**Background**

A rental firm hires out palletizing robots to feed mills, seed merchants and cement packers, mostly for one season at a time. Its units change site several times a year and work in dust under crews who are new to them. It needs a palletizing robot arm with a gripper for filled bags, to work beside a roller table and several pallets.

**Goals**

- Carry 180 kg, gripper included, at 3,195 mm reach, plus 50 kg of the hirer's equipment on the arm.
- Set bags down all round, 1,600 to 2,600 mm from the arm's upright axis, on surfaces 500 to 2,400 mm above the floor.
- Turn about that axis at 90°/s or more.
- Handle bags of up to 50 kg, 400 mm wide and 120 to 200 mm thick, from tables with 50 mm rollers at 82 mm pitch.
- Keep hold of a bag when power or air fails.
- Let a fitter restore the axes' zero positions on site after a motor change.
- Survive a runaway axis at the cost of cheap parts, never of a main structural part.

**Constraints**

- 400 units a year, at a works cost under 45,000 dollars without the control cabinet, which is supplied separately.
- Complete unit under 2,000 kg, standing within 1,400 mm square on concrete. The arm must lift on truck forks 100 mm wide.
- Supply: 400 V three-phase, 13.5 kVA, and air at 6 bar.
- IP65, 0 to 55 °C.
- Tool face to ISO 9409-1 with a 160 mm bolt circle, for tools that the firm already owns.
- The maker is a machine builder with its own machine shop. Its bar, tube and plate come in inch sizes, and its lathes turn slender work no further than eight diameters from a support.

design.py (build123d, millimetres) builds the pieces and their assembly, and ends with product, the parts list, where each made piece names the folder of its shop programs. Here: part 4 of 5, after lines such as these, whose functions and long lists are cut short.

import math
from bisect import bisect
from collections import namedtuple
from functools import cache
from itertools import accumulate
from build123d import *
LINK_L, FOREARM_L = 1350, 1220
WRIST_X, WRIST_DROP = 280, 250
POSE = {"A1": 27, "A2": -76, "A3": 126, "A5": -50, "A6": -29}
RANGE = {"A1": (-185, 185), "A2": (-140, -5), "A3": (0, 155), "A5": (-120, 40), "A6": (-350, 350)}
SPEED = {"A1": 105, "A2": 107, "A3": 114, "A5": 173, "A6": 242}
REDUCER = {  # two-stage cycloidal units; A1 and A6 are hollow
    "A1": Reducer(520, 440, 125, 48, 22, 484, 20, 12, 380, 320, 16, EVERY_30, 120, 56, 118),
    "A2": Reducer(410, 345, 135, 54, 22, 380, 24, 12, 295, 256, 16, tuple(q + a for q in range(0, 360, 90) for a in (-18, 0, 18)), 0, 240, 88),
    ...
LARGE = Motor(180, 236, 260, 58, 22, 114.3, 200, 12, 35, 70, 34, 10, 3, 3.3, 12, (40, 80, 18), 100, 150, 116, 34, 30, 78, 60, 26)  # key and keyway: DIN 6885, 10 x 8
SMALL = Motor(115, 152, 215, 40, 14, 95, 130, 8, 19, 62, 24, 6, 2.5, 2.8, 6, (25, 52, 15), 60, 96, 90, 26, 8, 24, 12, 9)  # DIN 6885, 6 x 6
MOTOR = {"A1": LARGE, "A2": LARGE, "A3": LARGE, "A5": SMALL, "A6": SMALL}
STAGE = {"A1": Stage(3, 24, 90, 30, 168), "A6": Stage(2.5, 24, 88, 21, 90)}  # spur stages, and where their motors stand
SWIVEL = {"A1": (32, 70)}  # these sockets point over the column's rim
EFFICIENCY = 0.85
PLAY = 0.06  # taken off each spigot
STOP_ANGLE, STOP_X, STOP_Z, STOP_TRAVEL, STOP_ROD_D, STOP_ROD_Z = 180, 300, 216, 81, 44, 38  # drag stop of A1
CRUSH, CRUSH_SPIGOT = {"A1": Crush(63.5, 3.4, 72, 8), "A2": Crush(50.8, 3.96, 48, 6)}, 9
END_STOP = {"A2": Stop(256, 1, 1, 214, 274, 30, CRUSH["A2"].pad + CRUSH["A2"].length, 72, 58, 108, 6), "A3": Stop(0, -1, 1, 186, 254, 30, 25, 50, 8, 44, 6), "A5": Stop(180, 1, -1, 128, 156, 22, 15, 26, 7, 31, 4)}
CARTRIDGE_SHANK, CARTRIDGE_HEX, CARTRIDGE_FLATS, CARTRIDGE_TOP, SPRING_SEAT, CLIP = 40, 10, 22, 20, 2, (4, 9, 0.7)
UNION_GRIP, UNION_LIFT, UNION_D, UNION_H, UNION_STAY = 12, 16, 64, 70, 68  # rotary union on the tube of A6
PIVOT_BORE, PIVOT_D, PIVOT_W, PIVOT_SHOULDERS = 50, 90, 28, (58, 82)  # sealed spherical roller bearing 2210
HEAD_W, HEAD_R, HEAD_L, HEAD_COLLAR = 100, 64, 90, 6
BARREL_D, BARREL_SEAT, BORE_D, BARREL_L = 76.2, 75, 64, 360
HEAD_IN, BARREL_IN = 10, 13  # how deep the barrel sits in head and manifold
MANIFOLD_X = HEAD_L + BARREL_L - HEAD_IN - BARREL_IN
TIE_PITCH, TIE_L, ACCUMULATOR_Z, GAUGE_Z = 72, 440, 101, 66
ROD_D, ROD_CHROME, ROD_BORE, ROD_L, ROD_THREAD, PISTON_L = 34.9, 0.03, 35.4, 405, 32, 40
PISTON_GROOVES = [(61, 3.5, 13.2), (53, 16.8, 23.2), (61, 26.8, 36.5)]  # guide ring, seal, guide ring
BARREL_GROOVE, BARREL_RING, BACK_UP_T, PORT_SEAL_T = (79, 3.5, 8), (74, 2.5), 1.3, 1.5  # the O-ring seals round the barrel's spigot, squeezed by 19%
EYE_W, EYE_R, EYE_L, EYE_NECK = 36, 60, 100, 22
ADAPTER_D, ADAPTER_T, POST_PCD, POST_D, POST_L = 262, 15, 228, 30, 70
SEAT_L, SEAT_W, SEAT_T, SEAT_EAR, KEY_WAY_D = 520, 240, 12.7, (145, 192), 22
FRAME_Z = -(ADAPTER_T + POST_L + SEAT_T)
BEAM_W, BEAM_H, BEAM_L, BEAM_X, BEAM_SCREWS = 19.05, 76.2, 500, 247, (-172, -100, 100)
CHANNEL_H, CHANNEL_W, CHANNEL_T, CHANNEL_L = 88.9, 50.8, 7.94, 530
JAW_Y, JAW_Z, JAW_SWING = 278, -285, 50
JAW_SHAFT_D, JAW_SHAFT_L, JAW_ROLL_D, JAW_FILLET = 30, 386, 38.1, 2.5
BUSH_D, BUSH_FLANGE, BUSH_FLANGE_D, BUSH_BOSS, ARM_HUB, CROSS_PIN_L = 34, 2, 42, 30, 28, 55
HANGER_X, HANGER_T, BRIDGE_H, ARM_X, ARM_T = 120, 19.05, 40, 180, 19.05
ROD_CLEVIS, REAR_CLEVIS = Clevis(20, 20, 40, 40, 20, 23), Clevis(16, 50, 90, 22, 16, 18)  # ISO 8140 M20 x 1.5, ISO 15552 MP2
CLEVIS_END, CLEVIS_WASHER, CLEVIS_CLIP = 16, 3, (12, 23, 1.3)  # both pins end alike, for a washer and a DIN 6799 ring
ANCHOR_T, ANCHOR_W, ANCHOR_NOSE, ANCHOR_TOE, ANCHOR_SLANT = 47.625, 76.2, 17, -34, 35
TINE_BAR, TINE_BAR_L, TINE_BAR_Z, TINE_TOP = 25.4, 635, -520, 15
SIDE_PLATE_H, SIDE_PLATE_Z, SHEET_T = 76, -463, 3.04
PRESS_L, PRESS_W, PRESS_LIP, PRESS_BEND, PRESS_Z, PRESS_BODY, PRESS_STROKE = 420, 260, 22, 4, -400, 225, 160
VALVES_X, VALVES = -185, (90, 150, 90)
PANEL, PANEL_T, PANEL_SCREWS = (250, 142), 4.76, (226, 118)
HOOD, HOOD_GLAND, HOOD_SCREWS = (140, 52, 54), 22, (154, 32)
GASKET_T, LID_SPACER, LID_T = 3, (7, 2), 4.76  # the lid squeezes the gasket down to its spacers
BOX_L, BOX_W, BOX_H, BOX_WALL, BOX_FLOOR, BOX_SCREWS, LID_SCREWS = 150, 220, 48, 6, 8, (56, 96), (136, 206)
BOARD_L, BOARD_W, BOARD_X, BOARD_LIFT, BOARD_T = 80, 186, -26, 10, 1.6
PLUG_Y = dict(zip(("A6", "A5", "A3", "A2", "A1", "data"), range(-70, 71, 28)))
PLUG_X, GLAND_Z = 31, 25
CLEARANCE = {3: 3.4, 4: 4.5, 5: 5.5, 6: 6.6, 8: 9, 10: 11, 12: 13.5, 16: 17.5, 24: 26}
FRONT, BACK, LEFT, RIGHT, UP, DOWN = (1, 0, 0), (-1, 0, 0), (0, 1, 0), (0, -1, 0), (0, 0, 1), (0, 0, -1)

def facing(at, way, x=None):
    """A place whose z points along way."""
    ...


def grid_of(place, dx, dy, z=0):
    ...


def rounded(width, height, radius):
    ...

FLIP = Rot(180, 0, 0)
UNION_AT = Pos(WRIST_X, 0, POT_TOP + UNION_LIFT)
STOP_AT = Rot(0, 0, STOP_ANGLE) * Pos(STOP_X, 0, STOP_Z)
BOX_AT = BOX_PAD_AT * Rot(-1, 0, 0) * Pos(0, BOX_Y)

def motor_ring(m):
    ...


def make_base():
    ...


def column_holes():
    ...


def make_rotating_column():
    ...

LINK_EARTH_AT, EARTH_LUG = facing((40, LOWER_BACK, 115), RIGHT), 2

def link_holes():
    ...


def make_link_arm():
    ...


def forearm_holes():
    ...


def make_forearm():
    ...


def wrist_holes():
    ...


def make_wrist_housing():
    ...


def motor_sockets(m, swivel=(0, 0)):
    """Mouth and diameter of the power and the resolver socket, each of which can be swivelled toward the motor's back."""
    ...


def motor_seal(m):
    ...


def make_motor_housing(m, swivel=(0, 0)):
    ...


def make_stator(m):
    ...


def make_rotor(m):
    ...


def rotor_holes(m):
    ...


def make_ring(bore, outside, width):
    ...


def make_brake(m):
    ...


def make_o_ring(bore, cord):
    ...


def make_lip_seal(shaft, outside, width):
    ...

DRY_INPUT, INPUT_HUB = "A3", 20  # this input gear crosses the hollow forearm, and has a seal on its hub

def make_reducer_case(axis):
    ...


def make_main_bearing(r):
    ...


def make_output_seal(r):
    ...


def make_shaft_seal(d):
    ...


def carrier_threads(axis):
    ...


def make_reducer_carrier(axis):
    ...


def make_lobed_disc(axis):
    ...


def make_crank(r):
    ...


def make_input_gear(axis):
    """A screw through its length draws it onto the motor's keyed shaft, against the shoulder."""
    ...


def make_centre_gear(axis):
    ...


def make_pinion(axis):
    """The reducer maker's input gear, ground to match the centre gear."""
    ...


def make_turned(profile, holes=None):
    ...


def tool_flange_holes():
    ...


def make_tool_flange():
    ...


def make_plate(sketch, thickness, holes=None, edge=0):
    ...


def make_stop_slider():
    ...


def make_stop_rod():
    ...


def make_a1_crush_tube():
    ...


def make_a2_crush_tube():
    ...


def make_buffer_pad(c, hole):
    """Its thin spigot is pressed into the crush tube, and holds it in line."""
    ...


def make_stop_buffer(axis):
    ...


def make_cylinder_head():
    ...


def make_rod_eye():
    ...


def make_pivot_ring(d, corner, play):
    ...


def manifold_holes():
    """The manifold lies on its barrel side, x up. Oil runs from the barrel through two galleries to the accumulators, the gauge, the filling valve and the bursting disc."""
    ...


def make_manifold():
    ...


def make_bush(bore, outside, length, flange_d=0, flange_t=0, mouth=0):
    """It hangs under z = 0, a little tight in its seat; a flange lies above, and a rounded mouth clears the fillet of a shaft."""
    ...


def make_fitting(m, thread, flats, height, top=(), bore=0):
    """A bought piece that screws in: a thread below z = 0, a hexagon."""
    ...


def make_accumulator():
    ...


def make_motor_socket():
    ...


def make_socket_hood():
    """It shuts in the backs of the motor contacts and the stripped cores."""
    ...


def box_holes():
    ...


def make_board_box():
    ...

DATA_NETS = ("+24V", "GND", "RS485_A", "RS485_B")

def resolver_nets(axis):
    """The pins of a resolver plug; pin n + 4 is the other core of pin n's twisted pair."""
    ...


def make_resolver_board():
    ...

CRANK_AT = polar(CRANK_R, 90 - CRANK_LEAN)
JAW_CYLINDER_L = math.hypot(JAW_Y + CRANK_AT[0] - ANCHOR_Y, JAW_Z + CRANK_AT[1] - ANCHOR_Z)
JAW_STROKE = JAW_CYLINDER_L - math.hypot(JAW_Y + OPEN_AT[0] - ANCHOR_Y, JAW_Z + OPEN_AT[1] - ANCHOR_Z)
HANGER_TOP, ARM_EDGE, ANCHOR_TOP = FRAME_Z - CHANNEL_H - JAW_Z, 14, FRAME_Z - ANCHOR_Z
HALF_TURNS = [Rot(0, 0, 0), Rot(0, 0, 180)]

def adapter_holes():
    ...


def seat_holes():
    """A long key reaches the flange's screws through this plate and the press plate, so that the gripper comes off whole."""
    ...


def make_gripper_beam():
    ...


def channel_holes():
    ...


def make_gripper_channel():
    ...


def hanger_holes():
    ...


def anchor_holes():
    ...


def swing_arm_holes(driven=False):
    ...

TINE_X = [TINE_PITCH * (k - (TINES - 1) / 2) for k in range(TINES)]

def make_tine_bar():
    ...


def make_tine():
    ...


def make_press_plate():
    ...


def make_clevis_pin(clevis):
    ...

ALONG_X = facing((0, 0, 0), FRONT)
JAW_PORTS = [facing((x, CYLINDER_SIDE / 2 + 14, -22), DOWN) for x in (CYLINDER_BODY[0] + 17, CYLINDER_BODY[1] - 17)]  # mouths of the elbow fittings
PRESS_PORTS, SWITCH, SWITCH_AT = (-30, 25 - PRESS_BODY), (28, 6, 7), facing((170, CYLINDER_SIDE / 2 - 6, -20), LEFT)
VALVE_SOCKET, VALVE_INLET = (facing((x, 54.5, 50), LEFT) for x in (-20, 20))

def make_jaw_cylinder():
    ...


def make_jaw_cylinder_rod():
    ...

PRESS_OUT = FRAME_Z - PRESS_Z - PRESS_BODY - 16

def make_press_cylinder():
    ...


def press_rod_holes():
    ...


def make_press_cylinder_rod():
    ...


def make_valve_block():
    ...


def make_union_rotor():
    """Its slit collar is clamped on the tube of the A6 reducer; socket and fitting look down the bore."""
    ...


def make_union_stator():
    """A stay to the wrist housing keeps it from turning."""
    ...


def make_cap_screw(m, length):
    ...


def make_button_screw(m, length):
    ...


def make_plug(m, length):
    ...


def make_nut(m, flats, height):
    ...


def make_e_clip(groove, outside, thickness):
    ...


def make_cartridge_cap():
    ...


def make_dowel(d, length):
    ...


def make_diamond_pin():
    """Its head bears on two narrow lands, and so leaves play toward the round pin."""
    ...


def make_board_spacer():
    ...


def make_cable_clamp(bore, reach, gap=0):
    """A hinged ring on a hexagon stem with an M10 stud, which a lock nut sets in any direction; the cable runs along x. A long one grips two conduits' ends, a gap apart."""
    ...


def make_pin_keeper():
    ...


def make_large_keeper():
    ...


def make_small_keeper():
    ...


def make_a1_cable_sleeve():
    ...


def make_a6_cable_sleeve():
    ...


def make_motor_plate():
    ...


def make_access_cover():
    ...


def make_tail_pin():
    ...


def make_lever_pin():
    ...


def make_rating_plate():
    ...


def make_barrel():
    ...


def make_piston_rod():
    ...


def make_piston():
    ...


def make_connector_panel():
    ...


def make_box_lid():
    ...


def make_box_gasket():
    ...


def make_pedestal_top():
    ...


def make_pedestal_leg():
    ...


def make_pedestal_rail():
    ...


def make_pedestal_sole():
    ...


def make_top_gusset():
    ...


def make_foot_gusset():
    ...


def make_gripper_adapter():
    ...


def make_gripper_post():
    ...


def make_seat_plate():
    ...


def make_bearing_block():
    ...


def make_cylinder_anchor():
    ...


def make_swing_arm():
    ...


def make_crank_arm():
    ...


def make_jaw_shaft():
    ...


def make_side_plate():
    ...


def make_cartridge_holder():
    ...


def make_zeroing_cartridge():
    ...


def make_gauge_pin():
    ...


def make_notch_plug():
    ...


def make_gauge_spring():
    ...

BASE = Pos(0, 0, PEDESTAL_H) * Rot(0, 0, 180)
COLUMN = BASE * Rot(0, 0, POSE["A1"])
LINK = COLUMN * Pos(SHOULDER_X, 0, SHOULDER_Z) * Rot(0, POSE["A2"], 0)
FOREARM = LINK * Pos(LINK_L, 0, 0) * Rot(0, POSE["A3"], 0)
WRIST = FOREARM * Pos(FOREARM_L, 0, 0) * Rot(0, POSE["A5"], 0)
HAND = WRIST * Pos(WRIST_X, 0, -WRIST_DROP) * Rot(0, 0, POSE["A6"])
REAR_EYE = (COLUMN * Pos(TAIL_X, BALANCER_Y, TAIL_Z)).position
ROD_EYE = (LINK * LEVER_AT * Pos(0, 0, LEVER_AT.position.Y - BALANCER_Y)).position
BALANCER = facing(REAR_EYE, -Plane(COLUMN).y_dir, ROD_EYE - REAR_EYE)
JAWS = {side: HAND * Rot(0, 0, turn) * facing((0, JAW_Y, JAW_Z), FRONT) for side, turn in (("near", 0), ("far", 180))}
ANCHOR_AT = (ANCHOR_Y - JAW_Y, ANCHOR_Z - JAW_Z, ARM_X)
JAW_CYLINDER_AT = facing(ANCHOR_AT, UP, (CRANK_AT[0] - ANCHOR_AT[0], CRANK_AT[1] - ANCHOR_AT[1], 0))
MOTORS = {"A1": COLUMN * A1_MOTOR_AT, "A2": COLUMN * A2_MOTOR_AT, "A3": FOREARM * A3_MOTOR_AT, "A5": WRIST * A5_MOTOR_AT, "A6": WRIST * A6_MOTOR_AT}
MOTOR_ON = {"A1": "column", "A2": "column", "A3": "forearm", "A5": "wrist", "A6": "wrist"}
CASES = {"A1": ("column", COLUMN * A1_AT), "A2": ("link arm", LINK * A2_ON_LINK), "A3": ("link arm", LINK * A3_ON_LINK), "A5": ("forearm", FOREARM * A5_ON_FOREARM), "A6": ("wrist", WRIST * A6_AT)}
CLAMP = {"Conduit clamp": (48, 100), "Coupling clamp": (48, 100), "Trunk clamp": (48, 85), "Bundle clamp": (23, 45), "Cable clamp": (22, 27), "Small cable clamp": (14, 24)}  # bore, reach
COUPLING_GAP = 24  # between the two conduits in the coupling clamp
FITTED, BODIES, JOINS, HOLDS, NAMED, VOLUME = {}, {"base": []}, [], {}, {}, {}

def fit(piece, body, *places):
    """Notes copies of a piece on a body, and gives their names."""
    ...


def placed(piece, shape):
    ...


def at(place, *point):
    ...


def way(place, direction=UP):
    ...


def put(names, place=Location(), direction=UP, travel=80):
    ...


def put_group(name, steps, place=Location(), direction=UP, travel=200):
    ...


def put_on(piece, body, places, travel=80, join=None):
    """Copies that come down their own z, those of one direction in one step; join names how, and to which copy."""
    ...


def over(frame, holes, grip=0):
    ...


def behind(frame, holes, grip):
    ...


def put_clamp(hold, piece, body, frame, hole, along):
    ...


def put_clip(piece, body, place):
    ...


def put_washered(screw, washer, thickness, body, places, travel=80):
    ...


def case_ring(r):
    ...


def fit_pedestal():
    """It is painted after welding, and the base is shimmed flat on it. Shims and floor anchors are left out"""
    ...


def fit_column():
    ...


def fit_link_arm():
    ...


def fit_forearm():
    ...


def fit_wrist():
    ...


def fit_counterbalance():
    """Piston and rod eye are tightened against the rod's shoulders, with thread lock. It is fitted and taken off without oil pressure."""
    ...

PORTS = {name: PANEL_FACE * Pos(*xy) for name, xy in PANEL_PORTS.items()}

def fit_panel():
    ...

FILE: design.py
def fit_electrics():
    box, holes, body = COLUMN * BOX_AT, box_holes(), "column"
    steps = put_on("Board box", body, [box], 40) + put_washered("Screw M6x16 with thread lock", "Sealing washer", 1, body, over(box, holes["column"]))
    steps += put_on("Board spacer", body, over(box, holes["board"]))
    steps += put_on("Resolver board", body, [box * Pos(BOARD_X, 0, BOX_FLOOR + BOARD_LIFT)]) + put_on("Screw M3x6", body, over(box, holes["board"], BOARD_LIFT + BOARD_T))
    steps += put_on("Cable gland", body, over(box, holes["glands"]), 20) + put_on("Earth screw", "link arm", over(LINK, link_holes()["earth"], EARTH_LUG))
    clamps = [
        ("column", COLUMN, column_holes(), [("rim", "Coupling clamp", BACK), ("tail", "Conduit clamp", RIGHT), ("ring", "Conduit clamp", (1, 0, 0.2)), ("flank", "Small cable clamp", BACK)]),
        ("link arm", LINK, link_holes(), [("shoulder", "Conduit clamp", (1, 0, 0.3)), ("elbow", "Conduit clamp", (0.6, 0, -1))]),
        ("forearm", FOREARM, forearm_holes(), [("loop", "Conduit clamp", (1, 0, -0.25)), ("middle", "Bundle clamp", FRONT), ("tip", "Bundle clamp", FRONT), ("over", "Cable clamp", LEFT), ("side", "Cable clamp", DOWN)]),
        ("wrist", WRIST, wrist_holes(), [("wrist", "Bundle clamp", (0.4, 0.33, 1)), ("deck", "Bundle clamp", (-0.3, 1, 0))]),
    ]
    for link, frame, drilled, holds in clamps:
        for hole, (hold, piece, along) in zip(drilled["clamp"], holds):
            steps += put_clamp(hold, piece, link, frame, hole, along)
    return steps


def fit_box_lid():
    rim, gap, body = COLUMN * BOX_AT * Pos(0, 0, BOX_H), LID_SPACER[1], "column"
    steps = put_on("Box gasket", body, [rim], 30) + put_on("Lid spacer", body, grid_of(rim, *LID_SCREWS), 30) + put_on("Box lid", body, [rim * Pos(0, 0, gap)], 30)
    return steps + put_on("Screw M4x16 with thread lock", body, grid_of(rim, *LID_SCREWS, gap + LID_T), 30)


def put_pivot(name, clevis, body, place):
    """The pin comes from the inner side, and its ring goes on from below."""
    pin = fit(f"{name} pin", body, place * FLIP * Pos(0, 0, clevis.width / 2))
    side = place * Rot(0, 0, 90) * Pos(0, 0, clevis.width / 2)
    return put(pin, place, DOWN, clevis.width + 12) + put_on("Washer M16", body, [side], 20) + put_clip("Clevis clip", body, side * Pos(0, 0, CLEVIS_WASHER + 0.3))


def put_drive(side, arm, arm_at):
    """Crank arm, cylinder and anchor are pinned together on the bench."""
    jaw, body, barrel = JAWS[side], f"{side} jaw", f"{side} cylinder"
    cylinder, pivot = jaw * JAW_CYLINDER_AT, jaw * Pos(ANCHOR_AT)
    steps = put(arm) + put_on("Crank bush", body, [arm_at * Pos(*CRANK_AT, ARM_T / 2 + 7.5)], join=(arm[0], "press"))
    NAMED[side] = fit("Jaw cylinder", barrel, cylinder) + fit("Jaw cylinder rod", f"{side} rod", cylinder)
    steps += put(NAMED[side], cylinder, BACK) + put_pivot("Rod clevis", ROD_CLEVIS, f"{side} rod", cylinder * Pos(JAW_CYLINDER_L, 0))
    anchor = fit("Cylinder anchor", "gripper", pivot * Pos(0, 0, -ANCHOR_T / 2))
    bushes = put_on("Anchor bush", "gripper", [pivot * turn * Pos(0, 0, ANCHOR_T / 2) for turn in (Location(), FLIP)], join=(anchor[0], "press"))
    steps += put_group(f"{side} anchor", put(anchor) + bushes, cylinder, BACK) + put_pivot("Rear clevis", REAR_CLEVIS, barrel, cylinder)
    steps += put_on("Cylinder switch", barrel, [cylinder * SWITCH_AT], 20, (NAMED[side][0], "clamp"))
    return put_group(f"{side} drive", steps, jaw, UP, 150)


def fit_jaw(side):
    jaw, body = JAWS[side], f"{side} jaw"
    bar_at = jaw * Pos(ARM_EDGE - TINE_BAR / 2, TINE_BAR_Z - JAW_Z)
    steps, edges = [], [jaw * Pos(0, 0, end * ARM_X - ARM_T / 2) for end in (1, -1)]
    for piece, arm_at in zip(("Crank arm", "Swing arm"), edges):
        arm = fit(piece, body, arm_at)
        steps += put_drive(side, arm, arm_at) if piece == "Crank arm" else put(arm, jaw, DOWN)
        steps += put_on("Cross pin", body, over(arm_at, swing_arm_holes()["pin"], -ARM_HUB - CROSS_PIN_L / 2), join=(arm[0], "press"))
    bar = fit("Tine bar", body, bar_at * Pos(0, 0, -TINE_BAR_L / 2))
    tines = fit("Tine", body, *[bar_at * Pos(0, 0, x) for x in TINE_X])
    JOINS.extend([tine, bar[0], "weld"] for tine in tines)  # TIG, on top of the bar only: the hole's wall takes the bending
    steps += put_group(f"{side} comb", put(bar) + put(tines, jaw, RIGHT), jaw, RIGHT)
    steps += put_on("Screw M8x45 with thread lock", body, [p for e in edges for p in over(e, swing_arm_holes()["bar"], TINE_BAR)])
    steps += put_on("Side plate", body, [jaw * facing((ARM_EDGE, SIDE_PLATE_Z - JAW_Z, 0), BACK, UP)])
    return steps + put_on("Button screw M6x12 with thread lock", body, [p for e in edges for p in over(e, swing_arm_holes()["plate"], SHEET_T)])


def fit_jaws():
    """Both shafts go between the two bearing blocks, and get their jaws; all that goes up into the frame."""
    blocks, hung = [], []
    for turn in HALF_TURNS:
        place = HAND * turn * facing((-HANGER_X - HANGER_T / 2, 0, JAW_Z), FRONT)
        block = fit("Bearing block", "gripper", place)
        blocks.append(put(block) + put_on("Flanged bush", "gripper", over(place, hanger_holes()["bush"]), join=(block[0], "press")))
        hung += over(place, hanger_holes()["top"], CHANNEL_T)
    shafts = [name for side, jaw in JAWS.items() for name in fit("Jaw shaft", f"{side} jaw", jaw)]
    steps = blocks[0] + put(shafts, HAND, FRONT, 120) + put_group("second bearing block", blocks[1], HAND, FRONT) + fit_jaw("near") + fit_jaw("far")
    anchors = [p for jaw in JAWS.values() for p in over(jaw * Pos(ANCHOR_AT) * Pos(0, 0, -ANCHOR_T / 2), anchor_holes()["top"], SEAT_T)]
    return put_group("jaws", steps, HAND, DOWN, 150) + put_on("Screw M8x20 with thread lock", "gripper", hung, 120) + put_on("Screw M10x30", "gripper", anchors)


VALVES_AT = HAND * Pos(VALVES_X, 0, FRAME_Z + SEAT_T) * Rot(0, 0, 180)


def fit_gripper():
    body, seat, press = "gripper", HAND * Pos(0, 0, FRAME_Z), HAND * Pos(0, 0, PRESS_Z)
    beams = [seat * turn * Pos(BEAM_X, 0, -BEAM_H / 2) for turn in HALF_TURNS]
    frame = put(fit("Seat plate", body, seat)) + put(fit("Gripper beam", body, *beams), HAND, DOWN) + put_on("Screw M8x30", body, over(seat, seat_holes()["beams"]))
    for turn in HALF_TURNS:
        channel = seat * turn * Pos(0, BEAM_L / 2, -CHANNEL_H / 2)
        frame += put(fit("Gripper channel", body, channel), channel, LEFT) + put_on("Screw M10x25 with thread lock", body, over(channel, channel_holes()["beams"]))
        frame += put_on("Blanking screw", body, over(channel, channel_holes()["spare"]), 20)
    frame += put(fit("Press cylinder", body, seat) + fit("Press cylinder rod", "press", press), HAND, DOWN) + put_on("Screw M8x30", body, over(seat, seat_holes()["press"]))
    for hole, (hold, along) in zip(seat_holes()["clamp"], (("tool", (-0.4, -1, 0)), ("near hoses", (1, -0.5, 0)), ("far hoses", (0.5, 1, 0)))):
        frame += put_clamp(hold, "Small cable clamp", body, seat, hole, along)
    frame += put(fit("Gripper post", body, *over(seat, seat_holes()["posts"])), HAND)
    frame += put_washered("Screw M12x35 with thread lock", "Washer M12", 2.5, body, behind(seat, seat_holes()["posts"], SEAT_T)) + put(fit("Gripper adapter", body, HAND), HAND)
    frame += put_washered("Screw M12x35 with thread lock", "Washer M12", 2.5, body, over(HAND, adapter_holes()["posts"]))
    frame += fit_jaws() + put_on("Valve block", body, [VALVES_AT]) + put_on("Screw M6x20", body, over(seat, seat_holes()["valves"], 10))
    frame.append({"put": fit("Press plate", "press", press * Pos(0, 0, -SHEET_T)), "path": [[0, 0, -30], [700 * v for v in way(HAND, FRONT)]]})
    frame += put_on("Button screw M8x16 with thread lock", "press", over(press, press_rod_holes()["plate"], SHEET_T), 240)
    steps = put_on("Flange dowel", body, over(HAND, tool_flange_holes()["dowel"], -10), join=("Tool flange-1", "press"))
    steps += put_group("gripper", frame, HAND, DOWN) + put_on("Screw M10x30", body, behind(HAND, adapter_holes()["flange"], ADAPTER_T), 620)
    union = fit("Rotary union rotor", body, WRIST * UNION_AT * Rot(0, 0, POSE["A6"])) + fit("Rotary union stator", "wrist", WRIST * UNION_AT)
    JOINS.append([union[0], "A6 reducer carrier-1", "clamp"])
    return steps + put(union, WRIST) + put_on("Screw M6x16 with thread lock", "wrist", over(WRIST, wrist_holes()["union"], 3))


# ==== Wiring
# The cabinet holds the servo amplifiers, brake outputs, fuses and the two-channel stop circuit, which takes torque and brake supply away.
# Motor rails: 400 V three-phase from one amplifier an axis, through the motor socket; 21 A (55 A peak) to A1, A2 and A3, 6 A (18 A peak) to A5 and A6.
# Brake rail: 24 V from the cabinet's brake outputs, 1 A to each large motor and 0.6 A to each small one, on a pair in its motor cable.
# Earth: a wire of its own to the base's panel and to the link arm; column, forearm and wrist have it from the motors that are screwed to them.
# Board rail: 24 V, 0.5 A, with RS-485 in the data cable. The resolver board feeds and reads each resolver and winding sensor; the glands earth the screens.
# Gripper rail: 24 V, 0.25 A, with three valve outputs and the inputs of the pressure switch and both jaw switches in the signal cable; air at 6 bar in the blue hose.
# RELEASE opens both jaws and lifts the press, SHUT shuts both jaws, and PRESS lowers the press.
# Cable and hose end on the wrist at a rotary union, which takes the turn of A6; short leads go on from it through the wrist's bore.
# The trunk is clamped untwisted at A1 = 0. Its conduit hangs free from the base's clamp, clear of the pedestal, and rises through the acetal sleeve to the column's rim.
# That is 170 degrees a metre, or about 300 if the upright stretch took it all. So the motor cables cross A1 as loose fine-stranded cores, which bear 650, beside
# two thin screened cables, which bear 310. Their jackets and screens begin inside the coupling clamp on the rim; the motors' plugs earth the screens.
# Without current the valves, which have two coils each, stay as they were, and without air the cylinders' end locks keep shut jaws shut.
FREE = {  # free lengths between ends and holds
    "A3 gland/tail": 275, "A5 gland/tail": 250, "A6 gland/tail": 235, "ring/shoulder": 900, "elbow/loop": 850, "middle/tip": 200, "tip/wrist": 805, "wrist/deck": 410,
    "deck/A6 power": 245, "deck/A6 resolver": 260, "deck/A5 power": 415, "deck/A5 resolver": 450, "over/side": 300, "side/A3 resolver": 420, "A6 gland/A6 plug": 62,
    "A5 gland/A5 plug": 62, "A3 gland/A3 plug": 62, "A2 resolver/flank": 775, "flank/A2 gland": 340, "flank/A1 gland": 335, "flank/data gland": 305, "data gland/data plug": 62,
    "A1 gland/A1 plug": 62, "A2 gland/A2 plug": 62, "rim/flank": 345, "rim/tail": 715, "tail/ring": 730, "shoulder/elbow": 1245, "elbow/over": 770, "loop/middle": 245,
    "shoulder/link earth": 330, "rim/A2 power": 1040, "side/A3 power": 320, "rim/A1 power": 200, "A1 resolver/flank": 400,
    "base/coupling": 1085, "coupling/jackets": 12, "jackets/rim": 13,
    "motors/base": 96, "data/base": 165, "signals/base": 150, "air/base": 190, "earth/base": 300, "wrist/union": 430, "wrist/union air": 560,
    "rotor/bore": 130, "rotor air/bore": 170, "bore/tool": 170, "tool/valves": 225, "tool/valve air": 325,
    "valve 1/fan": 145, "valve 2/fan": 130, "valve 3/fan": 120, "input/fan": 130, "fan/near hoses": 110, "fan/far hoses": 115,
    "near hoses/port 1": 340, "near hoses/port 2": 245, "near hoses/port 3": 280, "near hoses/switch": 255,
    "far hoses/port 1": 255, "far hoses/port 2": 135, "far hoses/port 3": 360, "far hoses/switch": 155,
}
COLOURS = ("white", "brown", "green", "yellow", "grey", "pink", "blue", "red")  # DIN 47100: each two in turn are a twisted pair
RESOLVER_COLOURS = COLOURS[::2] + COLOURS[1::2]  # each winding has a pair of its own
SIGNAL_NETS = ("+24V_TOOL", "0V_TOOL", "RELEASE", "SHUT", "PRESS", "AIR_OK", "NEAR_SHUT", "FAR_SHUT")
GRIPPER_HOLDS = ("tool", "near hoses", "far hoses")


def end(on, by, place, **more):
    return {"on": on, "by": by, "at": at(place), "out": way(place), **more}


def run(start, stop, *points, **more):
    return {"via": [start, FREE.get(f"{start}/{stop}", 0), *points, stop], **more}


def through(frame, *points):
    return [at(frame, *point) for point in points]


def core_size(axis):
    return 8 if MOTOR[axis] is LARGE else 1


def motor_cable(axis):
    large, first = MOTOR[axis] is LARGE, 6 * list(MOTOR).index(axis)
    phase, brake = (21, 1) if large else (6, 0.6)
    cores = [("U", "black", phase), ("V", "brown", phase), ("PE", "green-yellow", 0), ("BRAKE+", "red 1 mm2", brake), ("BRAKE-", "blue 1 mm2", brake), ("W", "grey", phase)]
    cores = [[net if net == "PE" else f"{axis}_{net}", str(first + k), str(k), colour, amps] for k, (net, colour, amps) in enumerate(cores, 1)]
    return {"kind": f"6x{core_size(axis)} screened robot cable 600 V", "d": 16.5 if large else 8.8, "from": "jackets", "to": f"{axis} power", "cores": cores}


def loose_cores(axis):
    """A motor cable's cores without their jacket, from the panel across A1 to the coupling clamp."""
    sized = [(net, pin, colour if "mm2" in colour else f"{colour} {core_size(axis)} mm2", amps) for net, pin, _, colour, amps in motor_cable(axis)["cores"]]
    return [[net, f"motors.{pin}", f"jackets.{pin}", f"{wire} flex 600 V", amps] for net, pin, wire, amps in sized]


def signal_cable(start, stop, nets, amps=0.05, colours=COLOURS):
    cores = [[net, str(k), str(k), colour, amps] for k, (net, colour) in enumerate(zip(nets, colours), 1)]
    return {"kind": f"{len(nets)}x0.25 twisted-pair screened robot cable", "d": 6.4, "from": start, "to": stop, "cores": cores}


def arm_harness():
    inner = {name: place * FLIP * Pos(0, 0, PANEL_T + HOOD[2] + HOOD_GLAND if name == "motors" else 14) for name, place in PORTS.items()}
    ends = {
        "motors": end("Motor cable socket-1", "heavy-duty 32", inner["motors"], row=way(inner["motors"], FRONT), amps=40, drawn="Socket hood-1"),
        "data": end("Panel socket M12-1", "M12 4", inner["data"]),
        "signals": end("Panel socket M12-2", "M12 8", inner["signals"]),
        "air": end("Air inlet-1", "fitting", inner["air"]),
        "link earth": end("Earth screw-1", "ring M8", LINK * LINK_EARTH_AT * facing((4, 0, 0.5), FRONT), row=way(LINK * LINK_EARTH_AT)),
        "earth": end("Earth screw-2", "ring M8", PORTS["earth"] * facing((4, 0, -PANEL_T), FRONT), row=way(inner["earth"])),
        "union": end("Rotary union stator-1", "M12 8", WRIST * UNION_AT * Pos(0, -13, UNION_H)),
        "union air": end("Rotary union stator-1", "fitting", WRIST * UNION_AT * Pos(0, 13, UNION_H)),
    }
    holds, box = {name: hold for name, hold in HOLDS.items() if name not in GRIPPER_HOLDS}, COLUMN * BOX_AT
    holds["base"] = holds["base"] | {"after": "@panel"}  # the trunk slides in with the panel, and is clamped then
    inward = facing(holds["rim"]["at"], holds["rim"]["along"]) * FLIP
    holds["coupling"] = holds["rim"] | {"at": at(inward, 0, 0, COUPLING_GAP)}
    ends["jackets"] = {"body": "column", "by": "strip", "at": at(inward, 0, 0, COUPLING_GAP / 2), "along": way(inward)}
    for k, (name, y) in enumerate(PLUG_Y.items(), 1):
        ends[f"{name} plug"] = {"board": "Resolver board-1", "ref": f"J{k}", "fitted_in_place": True, "keyed": "each reaches only the socket behind its gland"}
        holds[f"{name} gland"] = {"by": f"Cable gland-{k}", "at": at(box, BOX_L / 2 + 7, y, GLAND_Z), "along": way(box, FRONT)}
    for axis, m in MOTOR.items():
        for name, plug, (place, _) in zip(("power", "resolver"), ("M40 6" if m is LARGE else "M17 6", "M17 8"), motor_sockets(m, SWIVEL.get(axis, (0, 0)))):
            ends[f"{axis} {name}"] = end(NAMED[axis]["housing"], plug, MOTORS[axis] * place, keyed="by its pins; like plugs cannot be swapped, as the shorter lead does not reach")
    trunk = {"cover": "conduit 36"}
    runs = [
        run("motors", "base", cover="braid"),
        *[run(name, "base") for name in ("data", "signals", "air", "earth")],
        run("base", "coupling", *through(BASE, (-70, 0, 112), (0, 0, 240)), *through(COLUMN, (0, 0, 420), (25, 20, 680), (10, 130, 800)), **trunk),
        run("coupling", "jackets"),
        run("jackets", "rim"),
        run("rim", "A1 power", *through(COLUMN, (-252, 195, 725))),
        run("rim", "A2 power", *through(COLUMN, (-290, 215, 740), (-220, 150, 830), (-20, 135, 640), (80, 150, 560), (190, 180, 545))),
        run("A2 resolver", "flank", *through(COLUMN, (215, 230, 560), (100, 190, 530), (-120, 215, 550), (-280, 235, 560))),
        run("A1 resolver", "flank", *through(COLUMN, (-298, 75, 765), (-350, 110, 720), (-345, 170, 650), (-350, 205, 585))),
        run("rim", "flank"),
        *[run("flank", f"{name} gland", *through(COLUMN, (-560, PLUG_Y[name] + 30, 525))) for name in ("A2", "A1", "data")],
        run("rim", "tail", *through(COLUMN, (-420, 170, 715), (-610, 80, 640)), **trunk),
        *[run(f"{name} gland", "tail", *through(COLUMN, (-600, PLUG_Y[name] + 10, 525))) for name in ("A3", "A5", "A6")],
        run("tail", "ring", *through(COLUMN, (-620, -250, 490), (-400, -345, 410)), **trunk),
        run("ring", "shoulder", *through(COLUMN, (180, -345, 440), (380, -325, 490), (460, -295, 610)), **trunk),
        run("shoulder", "elbow", *through(LINK, (600, -260, -20), (1080, -285, 40)), **trunk),
        run("shoulder", "link earth", *through(LINK, (175, -235, 30), (140, -185, 110))),
        run("elbow", "loop", *through(LINK, (LINK_L - 30, -400, -160)), *through(FOREARM, (300, -510, 110), (400, -330, 130)), **trunk),
        run("elbow", "over", *through(LINK, (LINK_L + 20, -330, -150)), *through(FOREARM, (120, -290, 215), (225, -130, 235)), cover="braid"),
        run("over", "side", *through(FOREARM, (225, 150, 165)), cover="braid"),
        run("side", "A3 power", *through(FOREARM, (200, 230, -110), (150, 310, -125))),
        run("side", "A3 resolver", *through(FOREARM, (205, 240, -140), (140, 345, -140))),
        run("loop", "middle", cover="braid"),
        run("middle", "tip", cover="braid"),
        run("tip", "wrist", *through(WRIST, (0, -200, 10), (200, -240, -150), (330, -220, -205)), cover="braid"),
        run("wrist", "deck", *through(WRIST, (420, -110, -20), (340, -90, 15), (230, -85, -25)), cover="braid"),
        run("deck", "A6 power", *through(WRIST, (150, 30, 0))),
        run("deck", "A6 resolver", *through(WRIST, (150, 20, 30))),
        run("deck", "A5 power", *through(WRIST, (150, 130, 40), (125, 225, 72))),
        run("deck", "A5 resolver", *through(WRIST, (160, 140, 30), (130, 255, 70))),
        run("wrist", "union", *through(WRIST, (430, -100, 20), (350, -45, 110))),
        run("wrist", "union air", *through(WRIST, (440, -90, 60), (370, -30, 150), (295, 10, 90))),
        *[run(f"{name} gland", f"{name} plug") for name in PLUG_Y],
    ]
    cables = [motor_cable(axis) for axis in MOTOR] + [signal_cable(f"{axis} plug", f"{axis} resolver", resolver_nets(axis), colours=RESOLVER_COLOURS) for axis in MOTOR]
    cables += [signal_cable("data", "data plug", DATA_NETS, 0.5), signal_cable("signals", "union", SIGNAL_NETS, 0.25), {"kind": "blue PU hose 8x5", "d": 8, "from": "air", "to": "union air"}]
    wires = [["PE", "motors.31", "earth.1", "4 mm2 green-yellow"], ["PE", "motors.32", "link earth.1", "4 mm2 green-yellow flex"]]
    wires += [core for axis in MOTOR for core in loose_cores(axis)]
    return {"name": "Arm", "after": "@deck clamp", "ends": ends, "holds": holds, "runs": runs, "wires": wires, "cables": cables}


def tool_leads():
    """From the rotary union to the valve block; they turn with the gripper."""
    under = UNION_AT.position.Z + WRIST_DROP + 4
    ends = {
        "rotor": end("Rotary union rotor-1", "M12 8", HAND * Pos(-10, 8, under) * FLIP),
        "rotor air": end("Rotary union rotor-1", "fitting", HAND * Pos(12, 8, under) * FLIP),
        "valves": end("Valve block-1", "M12 8", VALVES_AT * VALVE_SOCKET),
        "valve air": end("Valve block-1", "fitting", VALVES_AT * VALVE_INLET),
    }
    holds = {"tool": HOLDS["tool"], "bore": {"at": at(HAND, 0, 5, 20), "along": way(HAND)}}
    runs = [run("rotor", "bore"), run("rotor air", "bore"), run("bore", "tool", at(HAND, -8, -25, -50), cover="braid")]
    runs += [run("tool", "valves", at(HAND, -110, -170, -45)), run("tool", "valve air", at(HAND, -130, -190, -40))]
    cables = [signal_cable("rotor", "valves", SIGNAL_NETS, 0.25), {"kind": "blue PU hose 8x5", "d": 8, "from": "rotor air", "to": "valve air"}]
    return {"name": "Tool", "after": "@gripper", "ends": ends, "holds": holds, "runs": runs, "cables": cables}

def gripper_lines(side):
    """From one side of the valve block, through a clamp under the seat plate: two hoses and a switch's lead to that jaw's cylinder, and a hose to the press."""
    k, cylinder, hold = list(JAWS).index(side), JAWS[side] * JAW_CYLINDER_AT, f"{side} hoses"
    sign, ends, cables = (1, -1)[k], {}, []
    holds = {hold: HOLDS[hold], "fan": {"at": at(HAND, -135, sign * 165, -85), "along": way(HAND, (1, 0, -0.8))}}
    runs, round_press = [run("fan", hold, cover="spiral")], through(HAND, (20, sign * 85, -150), (75, sign * 45, FRAME_Z + PRESS_PORTS[k] + 15))
    ports = [(NAMED[side][0], cylinder * port) for port in JAW_PORTS] + [("Press cylinder-1", HAND * facing((36, 0, FRAME_Z + PRESS_PORTS[k]), FRONT))]
    for n, (piece, port) in enumerate(ports):
        valve, name = f"valve {n + 1}", f"port {n + 1}"
        outlet = VALVES_AT * facing((24 - 24 * n, -sign * (VALVES[1] / 2 - 17), 20), (0, -sign, 0))
        ends |= {valve: end("Valve block-1", "fitting", outlet), name: end(piece, "fitting", port)}
        runs += [run(valve, "fan"), run(hold, name, *round_press * (n == 2), at(port, 0, 0, 45))]
        cables.append({"kind": "blue PU hose 6x4", "d": 6, "from": valve, "to": name})
    ends["input"] = end("Valve block-1", "M8 3", VALVES_AT * facing((0, -sign * 54.5, 72), (0, -sign, 0)))
    ends["switch"] = end(f"Cylinder switch-{k + 1}", "lead", cylinder * SWITCH_AT * facing((-10, 0, SWITCH[2]), (0, 1, 1)))
    runs += [run("input", "fan"), run(hold, "switch")]
    cores = [[net, str(n), str(n), colour, 0.02] for n, net, colour in ((1, "+24V_TOOL", "brown"), (3, "0V_TOOL", "blue"), (4, f"{side.upper()}_SHUT", "black"))]  # IEC 61076-2-104
    cables.append({"kind": "3x0.14 robot cable", "d": 2.9, "from": "input", "to": "switch", "cores": cores})
    return {"name": f"{side.capitalize()} jaw", "ends": ends, "holds": holds, "runs": runs, "cables": cables}


# ==== What the product's description is built from
ORANGE, BLACK, PALE = "#f0701e paint", "#1c1d1f paint", "#c9cfc6 paint"
DENSITY = {"steel": 7.85, "aluminium": 2.7, "rubber FKM": 1.8}
COPIES = {"main bearing": 2, "lobed disc": 2, "eccentric shaft": 3, "bearing": 2}  # in one unit


def thread(male, d, pitch, start, end):
    return {"male": male, "d": d, "pitch": pitch, "from": list(start), "to": list(end)}


def threads_of(holes):
    return [thread(False, h.m, h.pitch, at(h.place), at(h.place, 0, 0, -h.thread)) for group in holes.values() for h in group if h.m]


def stud(d, pitch, length):
    return [thread(True, d, pitch, (0, 0, 0), (0, 0, -length))]


def made(name, material, finish, holes=None, threads=()):
    return {name: {"folder": name.lower().replace(" ", "_"), "material": material, "finish": finish, "threads": [*threads_of(holes or {}), *threads]}}


def bought(name, what, finish, material, grams, threads=()):
    return {name: {"bought": what, "finish": finish, "material": material, "grams": round(grams, 2), "threads": list(threads)}}


def unit_pieces(prefix, what, kg, parts, threads):
    """The parts of one bought unit, each with its finish and material; they share the unit's mass by their sizes."""
    weights = {part: VOLUME[f"{prefix} {part}"] * DENSITY[material] for part, (_, material) in parts.items()}
    return {f"{prefix} {part}": bought("", what, *parts[part], 1000 * kg * weights[part] / sum(w * COPIES.get(p, 1) for p, w in weights.items()), threads.get(part, ()))[""] for part in parts}


def reducer_pieces(axis):
    r = REDUCER[axis]
    what = f"{'hollow ' * bool(r.tube_d)}cycloidal reducer {r.flange_d} mm, {r.ratio}:1, with angular contact main bearings"
    parts = dict.fromkeys(("reducer carrier", "main bearing", "lobed disc", "eccentric shaft", "centre gear" if r.tube_d else "input gear"), ("steel", "steel"))
    parts |= {"reducer case": (ORANGE, "steel")} | dict.fromkeys(["output seal"] + ["input seal"] * (axis == DRY_INPUT), ("black rubber", "rubber FKM"))
    return unit_pieces(axis, what, r.kg, parts, {"reducer carrier": threads_of(carrier_threads(axis))}) | {f"{axis} case O-ring": {"bought": "ORING {}x{}".format(*case_ring(r))}}


def pinion_piece(axis):
    name, stage = f"{axis} pinion", STAGE[axis]
    what = f"input spur gear, module {stage.module}, {stage.pinion} teeth, case-hardened, flanks ground to quality 6, keyed bore {MOTOR[axis].shaft_d} H7"
    return bought(name, what, "steel", "steel", VOLUME[name] * DENSITY["steel"] / 1000)


def buffer_piece(axis):
    name, s = f"{axis} stop buffer", END_STOP[axis]
    size = f"{CRUSH[axis].d + 2:.0f} x {CRUSH[axis].pad} with spigot" if axis in CRUSH else f"{s.outer - s.inner} x {s.high - s.low} x {s.buffer}"
    what = f"polyurethane stop buffer {size}, 95 Shore A, on a bonded steel sole"
    return bought(name, what, "black rubber", "TPU", VOLUME[name] * 2.3 / 1000)


def motor_pieces(size, m):
    what = f"AC servo motor {m.side} mm, 400 V, {m.rated} N m rated, {m.peak} N m peak, 4500 rpm, oil-tight shaft, with resolver and 24 V brake {m.brake} N m"
    parts = {"housing": (BLACK, "aluminium"), "stator": ("copper", "steel"), "rotor": ("steel", "steel"), "bearing": ("steel", "steel"), "brake": ("blackened steel", "steel"), "resolver": ("brass", "steel")}
    parts |= {"shaft seal": ("black rubber", "rubber FKM")}
    return unit_pieces(f"{size} motor", what, m.kg, parts, {"rotor": threads_of(rotor_holes(m))}) | {f"{size} motor O-ring": {"bought": "ORING {}x{}".format(*motor_ring(m))}}


def joint(name, kind, on, moves, place, direction=UP, **more):
    return {"name": name, "type": kind, "on": on, "moves": moves, "at": at(place), "axis": way(place, direction), **more}


def all_joints():
    links = ("base", "column", "link arm", "forearm", "wrist", "gripper")
    frames = ((CASES["A1"][1], UP), (LINK, LEFT), (FOREARM, LEFT), (WRIST, LEFT), (CASES["A6"][1], UP))
    joints = [joint(axis, "hinge", on, moves, *frame, range=[end - POSE[axis] for end in RANGE[axis]]) for axis, on, moves, frame in zip(POSE, links, links[1:], frames)]
    joints += [joint(f"{axis} rotor", "hinge", MOTOR_ON[axis], f"{axis} rotor", MOTORS[axis]) for axis in POSE]
    joints += [joint(f"{axis} centre gear", "hinge", MOTOR_ON[axis], f"{axis} centre gear", CASES[axis][1]) for axis in STAGE]
    joints.append(joint("drag stop", "slide", "base", "stop slider", BASE * STOP_AT * Pos(0, 0, STOP_ROD_Z), LEFT, range=[-STOP_TRAVEL, STOP_TRAVEL]))
    drawn = (ROD_EYE - REAR_EYE).length
    shortest = HEAD_L - HEAD_IN + PISTON_L + ROD_L + EYE_L
    joints.append(joint("balancer swing", "hinge", "column", "balancer barrel", BALANCER, range=[-20, 6]))
    joints.append(joint("balancer stroke", "slide", "balancer barrel", "balancer rod", BALANCER, FRONT, range=[shortest - drawn, shortest + BARREL_L - PISTON_L - drawn]))
    for side, jaw in JAWS.items():
        joints.append(joint(f"{side} jaw", "hinge", "gripper", f"{side} jaw", jaw, range=[0, JAW_SWING]))
        joints.append(joint(f"{side} cylinder swing", "hinge", "gripper", f"{side} cylinder", jaw * JAW_CYLINDER_AT, range=[-3, 3]))
        joints.append(joint(f"{side} cylinder stroke", "slide", f"{side} cylinder", f"{side} rod", jaw * JAW_CYLINDER_AT, FRONT, range=[-JAW_STROKE, 0]))
    return joints + [joint("press", "slide", "gripper", "press", HAND * Pos(0, 0, PRESS_Z), range=[PRESS_OUT - PRESS_STROKE, PRESS_OUT])]


def all_couples():
    couples = []
    for axis, r in REDUCER.items():
        if axis in STAGE:
            couples.append({"follows": f"{axis} centre gear", "drive": axis, "ratio": -r.ratio, "between": [f"{axis} centre gear-1", f"{axis} reducer carrier-1"], "unit": True})
            couples.append({"follows": f"{axis} rotor", "drive": f"{axis} centre gear", "ratio": -STAGE[axis].wheel / STAGE[axis].pinion, "between": [f"{axis} pinion-1", f"{axis} centre gear-1"]})
        else:
            couples.append({"follows": f"{axis} rotor", "drive": axis, "ratio": -r.ratio, "between": [f"{axis} input gear-1", f"{axis} reducer {'case' if axis == 'A2' else 'carrier'}-1"], "unit": True})
    return couples


def all_drives():
    drives = []
    for axis, m in MOTOR.items():
        gain = EFFICIENCY * REDUCER[axis].ratio * (STAGE[axis].wheel / STAGE[axis].pinion if axis in STAGE else 1)
        drives.append({"joint": axis, "by": [NAMED[axis]["stator"], NAMED[axis]["rotor"]], "rated": round(m.rated * gain), "peak": round(m.peak * gain), "speed": SPEED[axis], "brake": True})
    drives += [{"joint": f"{side} jaw", "by": NAMED[side], "rated": 155, "peak": 195, "speed": 180} for side in JAWS]  # at 6 bar
    return drives + [{"joint": "press", "by": ["Press cylinder-1", "Press cylinder rod-1"], "rated": 120, "peak": 160, "speed": 300}]  # at 2 bar, so that it cannot force the jaws


def oil_flows():
    """From the rod's side of the barrel to each accumulator."""
    block = BALANCER * ALONG_X * Pos(0, 0, MANIFOLD_X)
    return [{"of": "hydraulic oil", "bar": 160, "in": at(block, 0, (BORE_D + ROD_D) / 4, -10), "out": at(port), "bore": 5} for port in over(block, manifold_holes()["accumulators"])]


def move(a1, a2, a3, a6, seconds):
    angles = {"A1": a1, "A2": a2, "A3": a3, "A5": -a2 - a3, "A6": a6}
    return {"move": {axis: angle - POSE[axis] for axis, angle in angles.items()}, "seconds": seconds}


def grip(shut):
    return {"move": {"near jaw": 0 if shut else JAW_SWING, "far jaw": 0 if shut else JAW_SWING, "press": 0 if shut else PRESS_OUT}, "seconds": 0.5}


if __name__ == "__main__":
    order = fit_pedestal() + fit_column() + fit_link_arm() + fit_forearm() + fit_wrist() + fit_counterbalance() + fit_gripper() + fit_electrics() + fit_panel() + fit_box_lid()

    assembly = Compound(children=[
        *placed("Base", make_base()),  # Base
        *placed("Rotating column", make_rotating_column()),  # Rotating column
        *placed("Link arm", make_link_arm()),  # Link arm
        *placed("Forearm", make_forearm()),  # Forearm
        *placed("Wrist housing", make_wrist_housing()),  # Wrist housing
        *placed("Motor plate", make_motor_plate()),  # Motor plate
        *placed("Access cover", make_access_cover()),  # Access cover
        *placed("Tool flange", make_tool_flange()),  # Tool flange
        *placed("Rating plate", make_rating_plate()),  # Rating plate
        *placed("Pin keeper", make_pin_keeper()),  # Pin keeper
        *placed("Large keeper", make_large_keeper()),  # Large keeper
        *placed("Small keeper", make_small_keeper()),  # Small keeper
        *placed("A1 cable sleeve", make_a1_cable_sleeve()),  # A1 cable sleeve
        *placed("A6 cable sleeve", make_a6_cable_sleeve()),  # A6 cable sleeve
        *placed("Zeroing cartridge", make_zeroing_cartridge()),  # Zeroing cartridge
        *placed("Cartridge holder", make_cartridge_holder()),  # Cartridge holder
        *placed("Gauge pin", make_gauge_pin()),  # Gauge pin
        *placed("Gauge spring", make_gauge_spring()),  # Gauge spring
        *placed("Notch plug", make_notch_plug()),  # Notch plug
        *placed("Stop rod", make_stop_rod()),  # Stop rod
        *placed("Stop slider", make_stop_slider()),  # Stop slider
        *placed("A1 crush tube", make_a1_crush_tube()),  # A1 crush tube
        *placed("A2 crush tube", make_a2_crush_tube()),  # A2 crush tube
        *placed("Tail pin", make_tail_pin()),  # Tail pin
        *placed("Lever pin", make_lever_pin()),  # Lever pin
        *placed("Cylinder head", make_cylinder_head()),  # Cylinder head
        *placed("Barrel", make_barrel()),  # Barrel
        *placed("Manifold", make_manifold()),  # Manifold
        *placed("Piston rod", make_piston_rod()),  # Piston rod
        *placed("Piston", make_piston()),  # Piston
        *placed("Rod eye", make_rod_eye()),  # Rod eye
        *placed("Connector panel", make_connector_panel()),  # Connector panel
        *placed("Board box", make_board_box()),  # Board box
        *placed("Box gasket", make_box_gasket()),  # Box gasket
        *placed("Box lid", make_box_lid()),  # Box lid
        *placed("Resolver board", make_resolver_board()),  # Resolver board
        *placed("Pedestal top", make_pedestal_top()),  # Pedestal top
        *placed("Pedestal leg", make_pedestal_leg()),  # Pedestal leg
        *placed("Pedestal rail", make_pedestal_rail()),  # Pedestal rail
        *placed("Pedestal sole", make_pedestal_sole()),  # Pedestal sole
        *placed("Top gusset", make_top_gusset()),  # Top gusset
        *placed("Foot gusset", make_foot_gusset()),  # Foot gusset
        *placed("Gripper adapter", make_gripper_adapter()),  # Gripper adapter
        *placed("Gripper post", make_gripper_post()),  # Gripper post
        *placed("Seat plate", make_seat_plate()),  # Seat plate
        *placed("Gripper beam", make_gripper_beam()),  # Gripper beam
        *placed("Gripper channel", make_gripper_channel()),  # Gripper channel
        *placed("Bearing block", make_bearing_block()),  # Bearing block
        *placed("Cylinder anchor", make_cylinder_anchor()),  # Cylinder anchor
        *placed("Swing arm", make_swing_arm()),  # Swing arm
        *placed("Crank arm", make_crank_arm()),  # Crank arm
        *placed("Jaw shaft", make_jaw_shaft()),  # Jaw shaft
        *placed("Tine bar", make_tine_bar()),  # Tine bar
        *placed("Tine", make_tine()),  # Tine
        *placed("Side plate", make_side_plate()),  # Side plate
        *placed("Press plate", make_press_plate()),  # Press plate
        *placed("A1 reducer case", make_reducer_case("A1")),  # A1 reducer case
        *placed("A1 reducer carrier", make_reducer_carrier("A1")),  # A1 reducer carrier
        *placed("A1 main bearing", make_main_bearing(REDUCER["A1"])),  # A1 main bearing
        *placed("A1 output seal", make_output_seal(REDUCER["A1"])),  # A1 output seal
        *placed("A1 lobed disc", make_lobed_disc("A1")),  # A1 lobed disc
        *placed("A1 eccentric shaft", make_crank(REDUCER["A1"])),  # A1 eccentric shaft
        *placed("A1 centre gear", make_centre_gear("A1")),  # A1 centre gear
        *placed("A1 pinion", make_pinion("A1")),  # A1 pinion
        *placed("A1 case O-ring", make_o_ring(*case_ring(REDUCER["A1"]))),  # A1 case O-ring
        *placed("A2 reducer case", make_reducer_case("A2")),  # A2 reducer case
        *placed("A2 reducer carrier", make_reducer_carrier("A2")),  # A2 reducer carrier
        *placed("A2 main bearing", make_main_bearing(REDUCER["A2"])),  # A2 main bearing
        *placed("A2 output seal", make_output_seal(REDUCER["A2"])),  # A2 output seal
        *placed("A2 lobed disc", make_lobed_disc("A2")),  # A2 lobed disc
        *placed("A2 eccentric shaft", make_crank(REDUCER["A2"])),  # A2 eccentric shaft
        *placed("A2 input gear", make_input_gear("A2")),  # A2 input gear
        *placed("A2 case O-ring", make_o_ring(*case_ring(REDUCER["A2"]))),  # A2 case O-ring
        *placed("A3 reducer case", make_reducer_case("A3")),  # A3 reducer case
        *placed("A3 reducer carrier", make_reducer_carrier("A3")),  # A3 reducer carrier
        *placed("A3 main bearing", make_main_bearing(REDUCER["A3"])),  # A3 main bearing
        *placed("A3 output seal", make_output_seal(REDUCER["A3"])),  # A3 output seal
        *placed("A3 lobed disc", make_lobed_disc("A3")),  # A3 lobed disc
        *placed("A3 eccentric shaft", make_crank(REDUCER["A3"])),  # A3 eccentric shaft
        *placed("A3 input gear", make_input_gear("A3")),  # A3 input gear
        *placed("A3 case O-ring", make_o_ring(*case_ring(REDUCER["A3"]))),  # A3 case O-ring
        *placed("A5 reducer case", make_reducer_case("A5")),  # A5 reducer case
        *placed("A5 reducer carrier", make_reducer_carrier("A5")),  # A5 reducer carrier
        *placed("A5 main bearing", make_main_bearing(REDUCER["A5"])),  # A5 main bearing
        *placed("A5 output seal", make_output_seal(REDUCER["A5"])),  # A5 output seal
        *placed("A5 lobed disc", make_lobed_disc("A5")),  # A5 lobed disc
        *placed("A5 eccentric shaft", make_crank(REDUCER["A5"])),  # A5 eccentric shaft
        *placed("A5 input gear", make_input_gear("A5")),  # A5 input gear
        *placed("A5 case O-ring", make_o_ring(*case_ring(REDUCER["A5"]))),  # A5 case O-ring
        *placed("A6 reducer case", make_reducer_case("A6")),  # A6 reducer case
        *placed("A6 reducer carrier", make_reducer_carrier("A6")),  # A6 reducer carrier
        *placed("A6 main bearing", make_main_bearing(REDUCER["A6"])),  # A6 main bearing
        *placed("A6 output seal", make_output_seal(REDUCER["A6"])),  # A6 output seal
        *placed("A6 lobed disc", make_lobed_disc("A6")),  # A6 lobed disc
        *placed("A6 eccentric shaft", make_crank(REDUCER["A6"])),  # A6 eccentric shaft
        *placed("A6 centre gear", make_centre_gear("A6")),  # A6 centre gear
        *placed("A6 pinion", make_pinion("A6")),  # A6 pinion
        *placed("A6 case O-ring", make_o_ring(*case_ring(REDUCER["A6"]))),  # A6 case O-ring
        *placed("Large motor housing", make_motor_housing(LARGE)),  # Large motor housing
        *placed("Large motor stator", make_stator(LARGE)),  # Large motor stator
        *placed("Large motor rotor", make_rotor(LARGE)),  # Large motor rotor
        *placed("Large motor bearing", make_ring(*LARGE.bearing)),  # Large motor bearing
        *placed("Large motor brake", make_brake(LARGE)),  # Large motor brake
        *placed("Large motor resolver", make_ring(20.6, 52, 16)),  # Large motor resolver
        *placed("Large motor shaft seal", make_lip_seal(*motor_seal(LARGE))),  # Large motor shaft seal
        *placed("Large motor O-ring", make_o_ring(*motor_ring(LARGE))),  # Large motor O-ring
        *placed("Small motor housing", make_motor_housing(SMALL)),  # Small motor housing
        *placed("Small motor stator", make_stator(SMALL)),  # Small motor stator
        *placed("Small motor rotor", make_rotor(SMALL)),  # Small motor rotor
        *placed("Small motor bearing", make_ring(*SMALL.bearing)),  # Small motor bearing
        *placed("Small motor brake", make_brake(SMALL)),  # Small motor brake
        *placed("Small motor resolver", make_ring(20.6, 52, 16)),  # Small motor resolver
        *placed("Small motor shaft seal", make_lip_seal(*motor_seal(SMALL))),  # Small motor shaft seal
        *placed("Small motor O-ring", make_o_ring(*motor_ring(SMALL))),  # Small motor O-ring
        *placed("Screw M3x6", make_cap_screw(3, 6)),  # Screw M3x6
        *placed("Screw M4x10 with thread lock", make_cap_screw(4, 10)),  # Screw M4x10 with thread lock
        *placed("Screw M4x16 with thread lock", make_cap_screw(4, 16)),  # Screw M4x16 with thread lock
        *placed("Screw M6x16 with thread lock", make_cap_screw(6, 16)),  # Screw M6x16 with thread lock
        *placed("Screw M6x20", make_cap_screw(6, 20)),  # Screw M6x20
        *placed("Screw M6x60 with thread lock", make_cap_screw(6, 60)),  # Screw M6x60 with thread lock
        *placed("Screw M8x20 with thread lock", make_cap_screw(8, 20)),  # Screw M8x20 with thread lock
        *placed("Screw M8x30", make_cap_screw(8, 30)),  # Screw M8x30
        *placed("Screw M8x45 with thread lock", make_cap_screw(8, 45)),  # Screw M8x45 with thread lock
        *placed("Screw M8x55", make_cap_screw(8, 55)),  # Screw M8x55
        *placed("Screw M10x25 with thread lock", make_cap_screw(10, 25)),  # Screw M10x25 with thread lock
        *placed("Screw M10x30", make_cap_screw(10, 30)),  # Screw M10x30
        *placed("Screw M10x40", make_cap_screw(10, 40)),  # Screw M10x40
        *placed("Screw M12x25 with thread lock", make_cap_screw(12, 25)),  # Screw M12x25 with thread lock
        *placed("Screw M12x35 with thread lock", make_cap_screw(12, 35)),  # Screw M12x35 with thread lock
        *placed("Screw M12x40", make_cap_screw(12, 40)),  # Screw M12x40
        *placed("Screw M12x100 with thread lock", make_cap_screw(12, 100)),  # Screw M12x100 with thread lock
        *placed("Screw M12x250 with thread lock", make_cap_screw(12, 250)),  # Screw M12x250 with thread lock
        *placed("Screw M16x50", make_cap_screw(16, 50)),  # Screw M16x50
        *placed("Screw M16x140 with thread lock", make_cap_screw(16, 140)),  # Screw M16x140 with thread lock
        *placed("Screw M16x180 with thread lock", make_cap_screw(16, 180)),  # Screw M16x180 with thread lock
        *placed("Set screw M10x25 with thread lock", make_plug(10, 25)),  # Set screw M10x25 with thread lock
        *placed("Blanking screw", make_button_screw(10, 12)),  # Blanking screw
        *placed("Conduit clamp", make_cable_clamp(*CLAMP["Conduit clamp"])),  # Conduit clamp
        *placed("Coupling clamp", make_cable_clamp(*CLAMP["Coupling clamp"], COUPLING_GAP)),  # Coupling clamp
        *placed("Trunk clamp", make_cable_clamp(*CLAMP["Trunk clamp"])),  # Trunk clamp
        *placed("Bundle clamp", make_cable_clamp(*CLAMP["Bundle clamp"])),  # Bundle clamp
        *placed("Cable clamp", make_cable_clamp(*CLAMP["Cable clamp"])),  # Cable clamp
        *placed("Small cable clamp", make_cable_clamp(*CLAMP["Small cable clamp"])),  # Small cable clamp
        *placed("A1 motor housing", make_motor_housing(LARGE, SWIVEL["A1"])),  # A1 motor housing
        *placed("A1 tube seal", make_shaft_seal(REDUCER["A1"].tube_d)),  # A1 tube seal
        *placed("A6 tube seal", make_shaft_seal(REDUCER["A6"].tube_d)),  # A6 tube seal
        *placed("A3 input seal", make_shaft_seal(LARGE.shaft_d + INPUT_HUB)),  # A3 input seal
        *placed("Oil plug", make_plug(16, 10)),  # Oil plug
        *placed("Drain plug", make_plug(12, 10)),  # Drain plug
        *placed("Gallery plug", make_plug(10, 8)),  # Gallery plug
        *placed("Core hole cap", make_turned([(0, 0), (23, 0), (23, -9), (24.5, -9), (25.5, -8), (25.5, 0), (28, 0), (28, 2), (0, 3)])),  # Core hole cap
        *placed("A2 stop buffer", make_buffer_pad(CRUSH["A2"], CLEARANCE[END_STOP["A2"].m])),  # A2 stop buffer
        *placed("A3 stop buffer", make_stop_buffer("A3")),  # A3 stop buffer
        *placed("A5 stop buffer", make_stop_buffer("A5")),  # A5 stop buffer
        *placed("Buffer pad", make_buffer_pad(CRUSH["A1"], STOP_ROD_D + 0.5)),  # Buffer pad
        *placed("Cartridge cap", make_cartridge_cap()),  # Cartridge cap
        *placed("Gauge clip", make_e_clip(*CLIP)),  # Gauge clip
        *placed("Sealing washer", make_ring(6.2, 10, 1)),  # Sealing washer
        *placed("Lid spacer", make_ring(4.3, *LID_SPACER)),  # Lid spacer
        *placed("Pivot inner ring", make_pivot_ring(PIVOT_BORE, 1.2, 0)),  # Pivot inner ring
        *placed("Pivot outer ring", make_pivot_ring(PIVOT_D, -1.2, 0.03)),  # Pivot outer ring
        *placed("Grease nipple", make_fitting(8, 5.5, 9, 3, [(2.4, 3), (2.4, 6), (3.25, 7), (3.25, 8), (2, 9.5)])),  # Grease nipple
        *placed("Breather", make_fitting(10, 7, 14, 4, [(6, 4), (5, 12)])),  # Breather
        *placed("Bursting disc", make_fitting(10, 9, 17, 14, [(6, 14), (6, 18)])),  # Bursting disc
        *placed("Bonded seal M10", make_ring(10.7, 16, PORT_SEAL_T)),  # Bonded seal M10
        *placed("Bonded seal M18", make_ring(18.7, 26, PORT_SEAL_T)),  # Bonded seal M18
        *placed("Accumulator", make_accumulator()),  # Accumulator
        *placed("Pressure gauge", make_fitting(10, 10, 17, 10, [(25, 10), (25, 34)])),  # Pressure gauge
        *placed("Filling valve", make_fitting(10, 10, 17, 8, [(7, 8), (7, 14), (10, 14), (10, 32)])),  # Filling valve
        *placed("Motor cable socket", make_motor_socket()),  # Motor cable socket
        *placed("Socket hood", make_socket_hood()),  # Socket hood
        *placed("Rotary union rotor", make_union_rotor()),  # Rotary union rotor
        *placed("Rotary union stator", make_union_stator()),  # Rotary union stator
        *placed("Panel socket M12", make_fitting(16, 14, 19, 5, [(7, 5), (7, 17)])),  # Panel socket M12
        *placed("Air inlet", make_fitting(16, 14, 19, 8, [(8.5, 8), (8.5, 20)], bore=8)),  # Air inlet
        *placed("Board spacer", make_board_spacer()),  # Board spacer
        *placed("Flanged bush", make_bush(JAW_SHAFT_D, BUSH_D, 18, BUSH_FLANGE_D, BUSH_FLANGE, JAW_FILLET)),  # Flanged bush
        *placed("Crank bush", make_bush(ROD_CLEVIS.pin, ROD_CLEVIS.bush, 15)),  # Crank bush
        *placed("Anchor bush", make_bush(REAR_CLEVIS.pin, REAR_CLEVIS.bush, 16, 24, 1)),  # Anchor bush
        *placed("Rod clevis pin", make_clevis_pin(ROD_CLEVIS)),  # Rod clevis pin
        *placed("Rear clevis pin", make_clevis_pin(REAR_CLEVIS)),  # Rear clevis pin
        *placed("Clevis clip", make_e_clip(*CLEVIS_CLIP)),  # Clevis clip
        *placed("Cylinder switch", make_plate(rounded(*SWITCH[:2], 1), SWITCH[2])),  # Cylinder switch
        *placed("Jaw cylinder", make_jaw_cylinder()),  # Jaw cylinder
        *placed("Jaw cylinder rod", make_jaw_cylinder_rod()),  # Jaw cylinder rod
        *placed("Press cylinder", make_press_cylinder()),  # Press cylinder
        *placed("Press cylinder rod", make_press_cylinder_rod()),  # Press cylinder rod
        *placed("Valve block", make_valve_block()),  # Valve block
        *placed("Button screw M6x12 with thread lock", make_button_screw(6, 12)),  # Button screw M6x12 with thread lock
        *placed("Button screw M8x16 with thread lock", make_button_screw(8, 16)),  # Button screw M8x16 with thread lock
        *placed("Earth screw", make_cap_screw(8, 16)),  # Earth screw
        *placed("Bolt M24x60", make_fitting(24, 60, 36, 15)),  # Bolt M24x60
        *placed("Washer M10", make_ring(10.5, 20, 2)),  # Washer M10
        *placed("Washer M12", make_ring(13, 24, 2.5)),  # Washer M12
        *placed("Washer M16", make_ring(17, 30, 3)),  # Washer M16
        *placed("Washer M24", make_ring(25, 44, 4)),  # Washer M24
        *placed("Nut M8", make_nut(8, 13, 6.8)),  # Nut M8
        *placed("Nut M12", make_nut(12, 18, 10.8)),  # Nut M12
        *placed("Thin nut M10", make_nut(10, 16, 5)),  # Thin nut M10
        *placed("Tie rod", make_turned([(0, -TIE_L), (6, -TIE_L), (6, 0), (0, 0)])),  # Tie rod
        *placed("Base pin", make_dowel(12, 40)),  # Base pin
        *placed("Base diamond pin", make_diamond_pin()),  # Base diamond pin
        *placed("Flange dowel", make_dowel(10, 24)),  # Flange dowel
        *placed("Cross pin", make_ring(5, 8, CROSS_PIN_L)),  # Cross pin
        *placed("Cable gland", make_fitting(12, 8, 15, 3.5, [(6, 3.5), (6, 5.5), (8.4, 5.5), (8.4, 16), (6, 22)], bore=6.5)),  # Cable gland
        *placed("Piston seal", make_ring(PISTON_GROOVES[1][0], BORE_D + 1.2, 6.2)),  # Piston seal
        *placed("Piston guide ring", make_ring(PISTON_GROOVES[0][0], BORE_D - PLAY, 9.5)),  # Piston guide ring
        *placed("Piston O-ring", make_o_ring(23, 2)),  # Piston O-ring
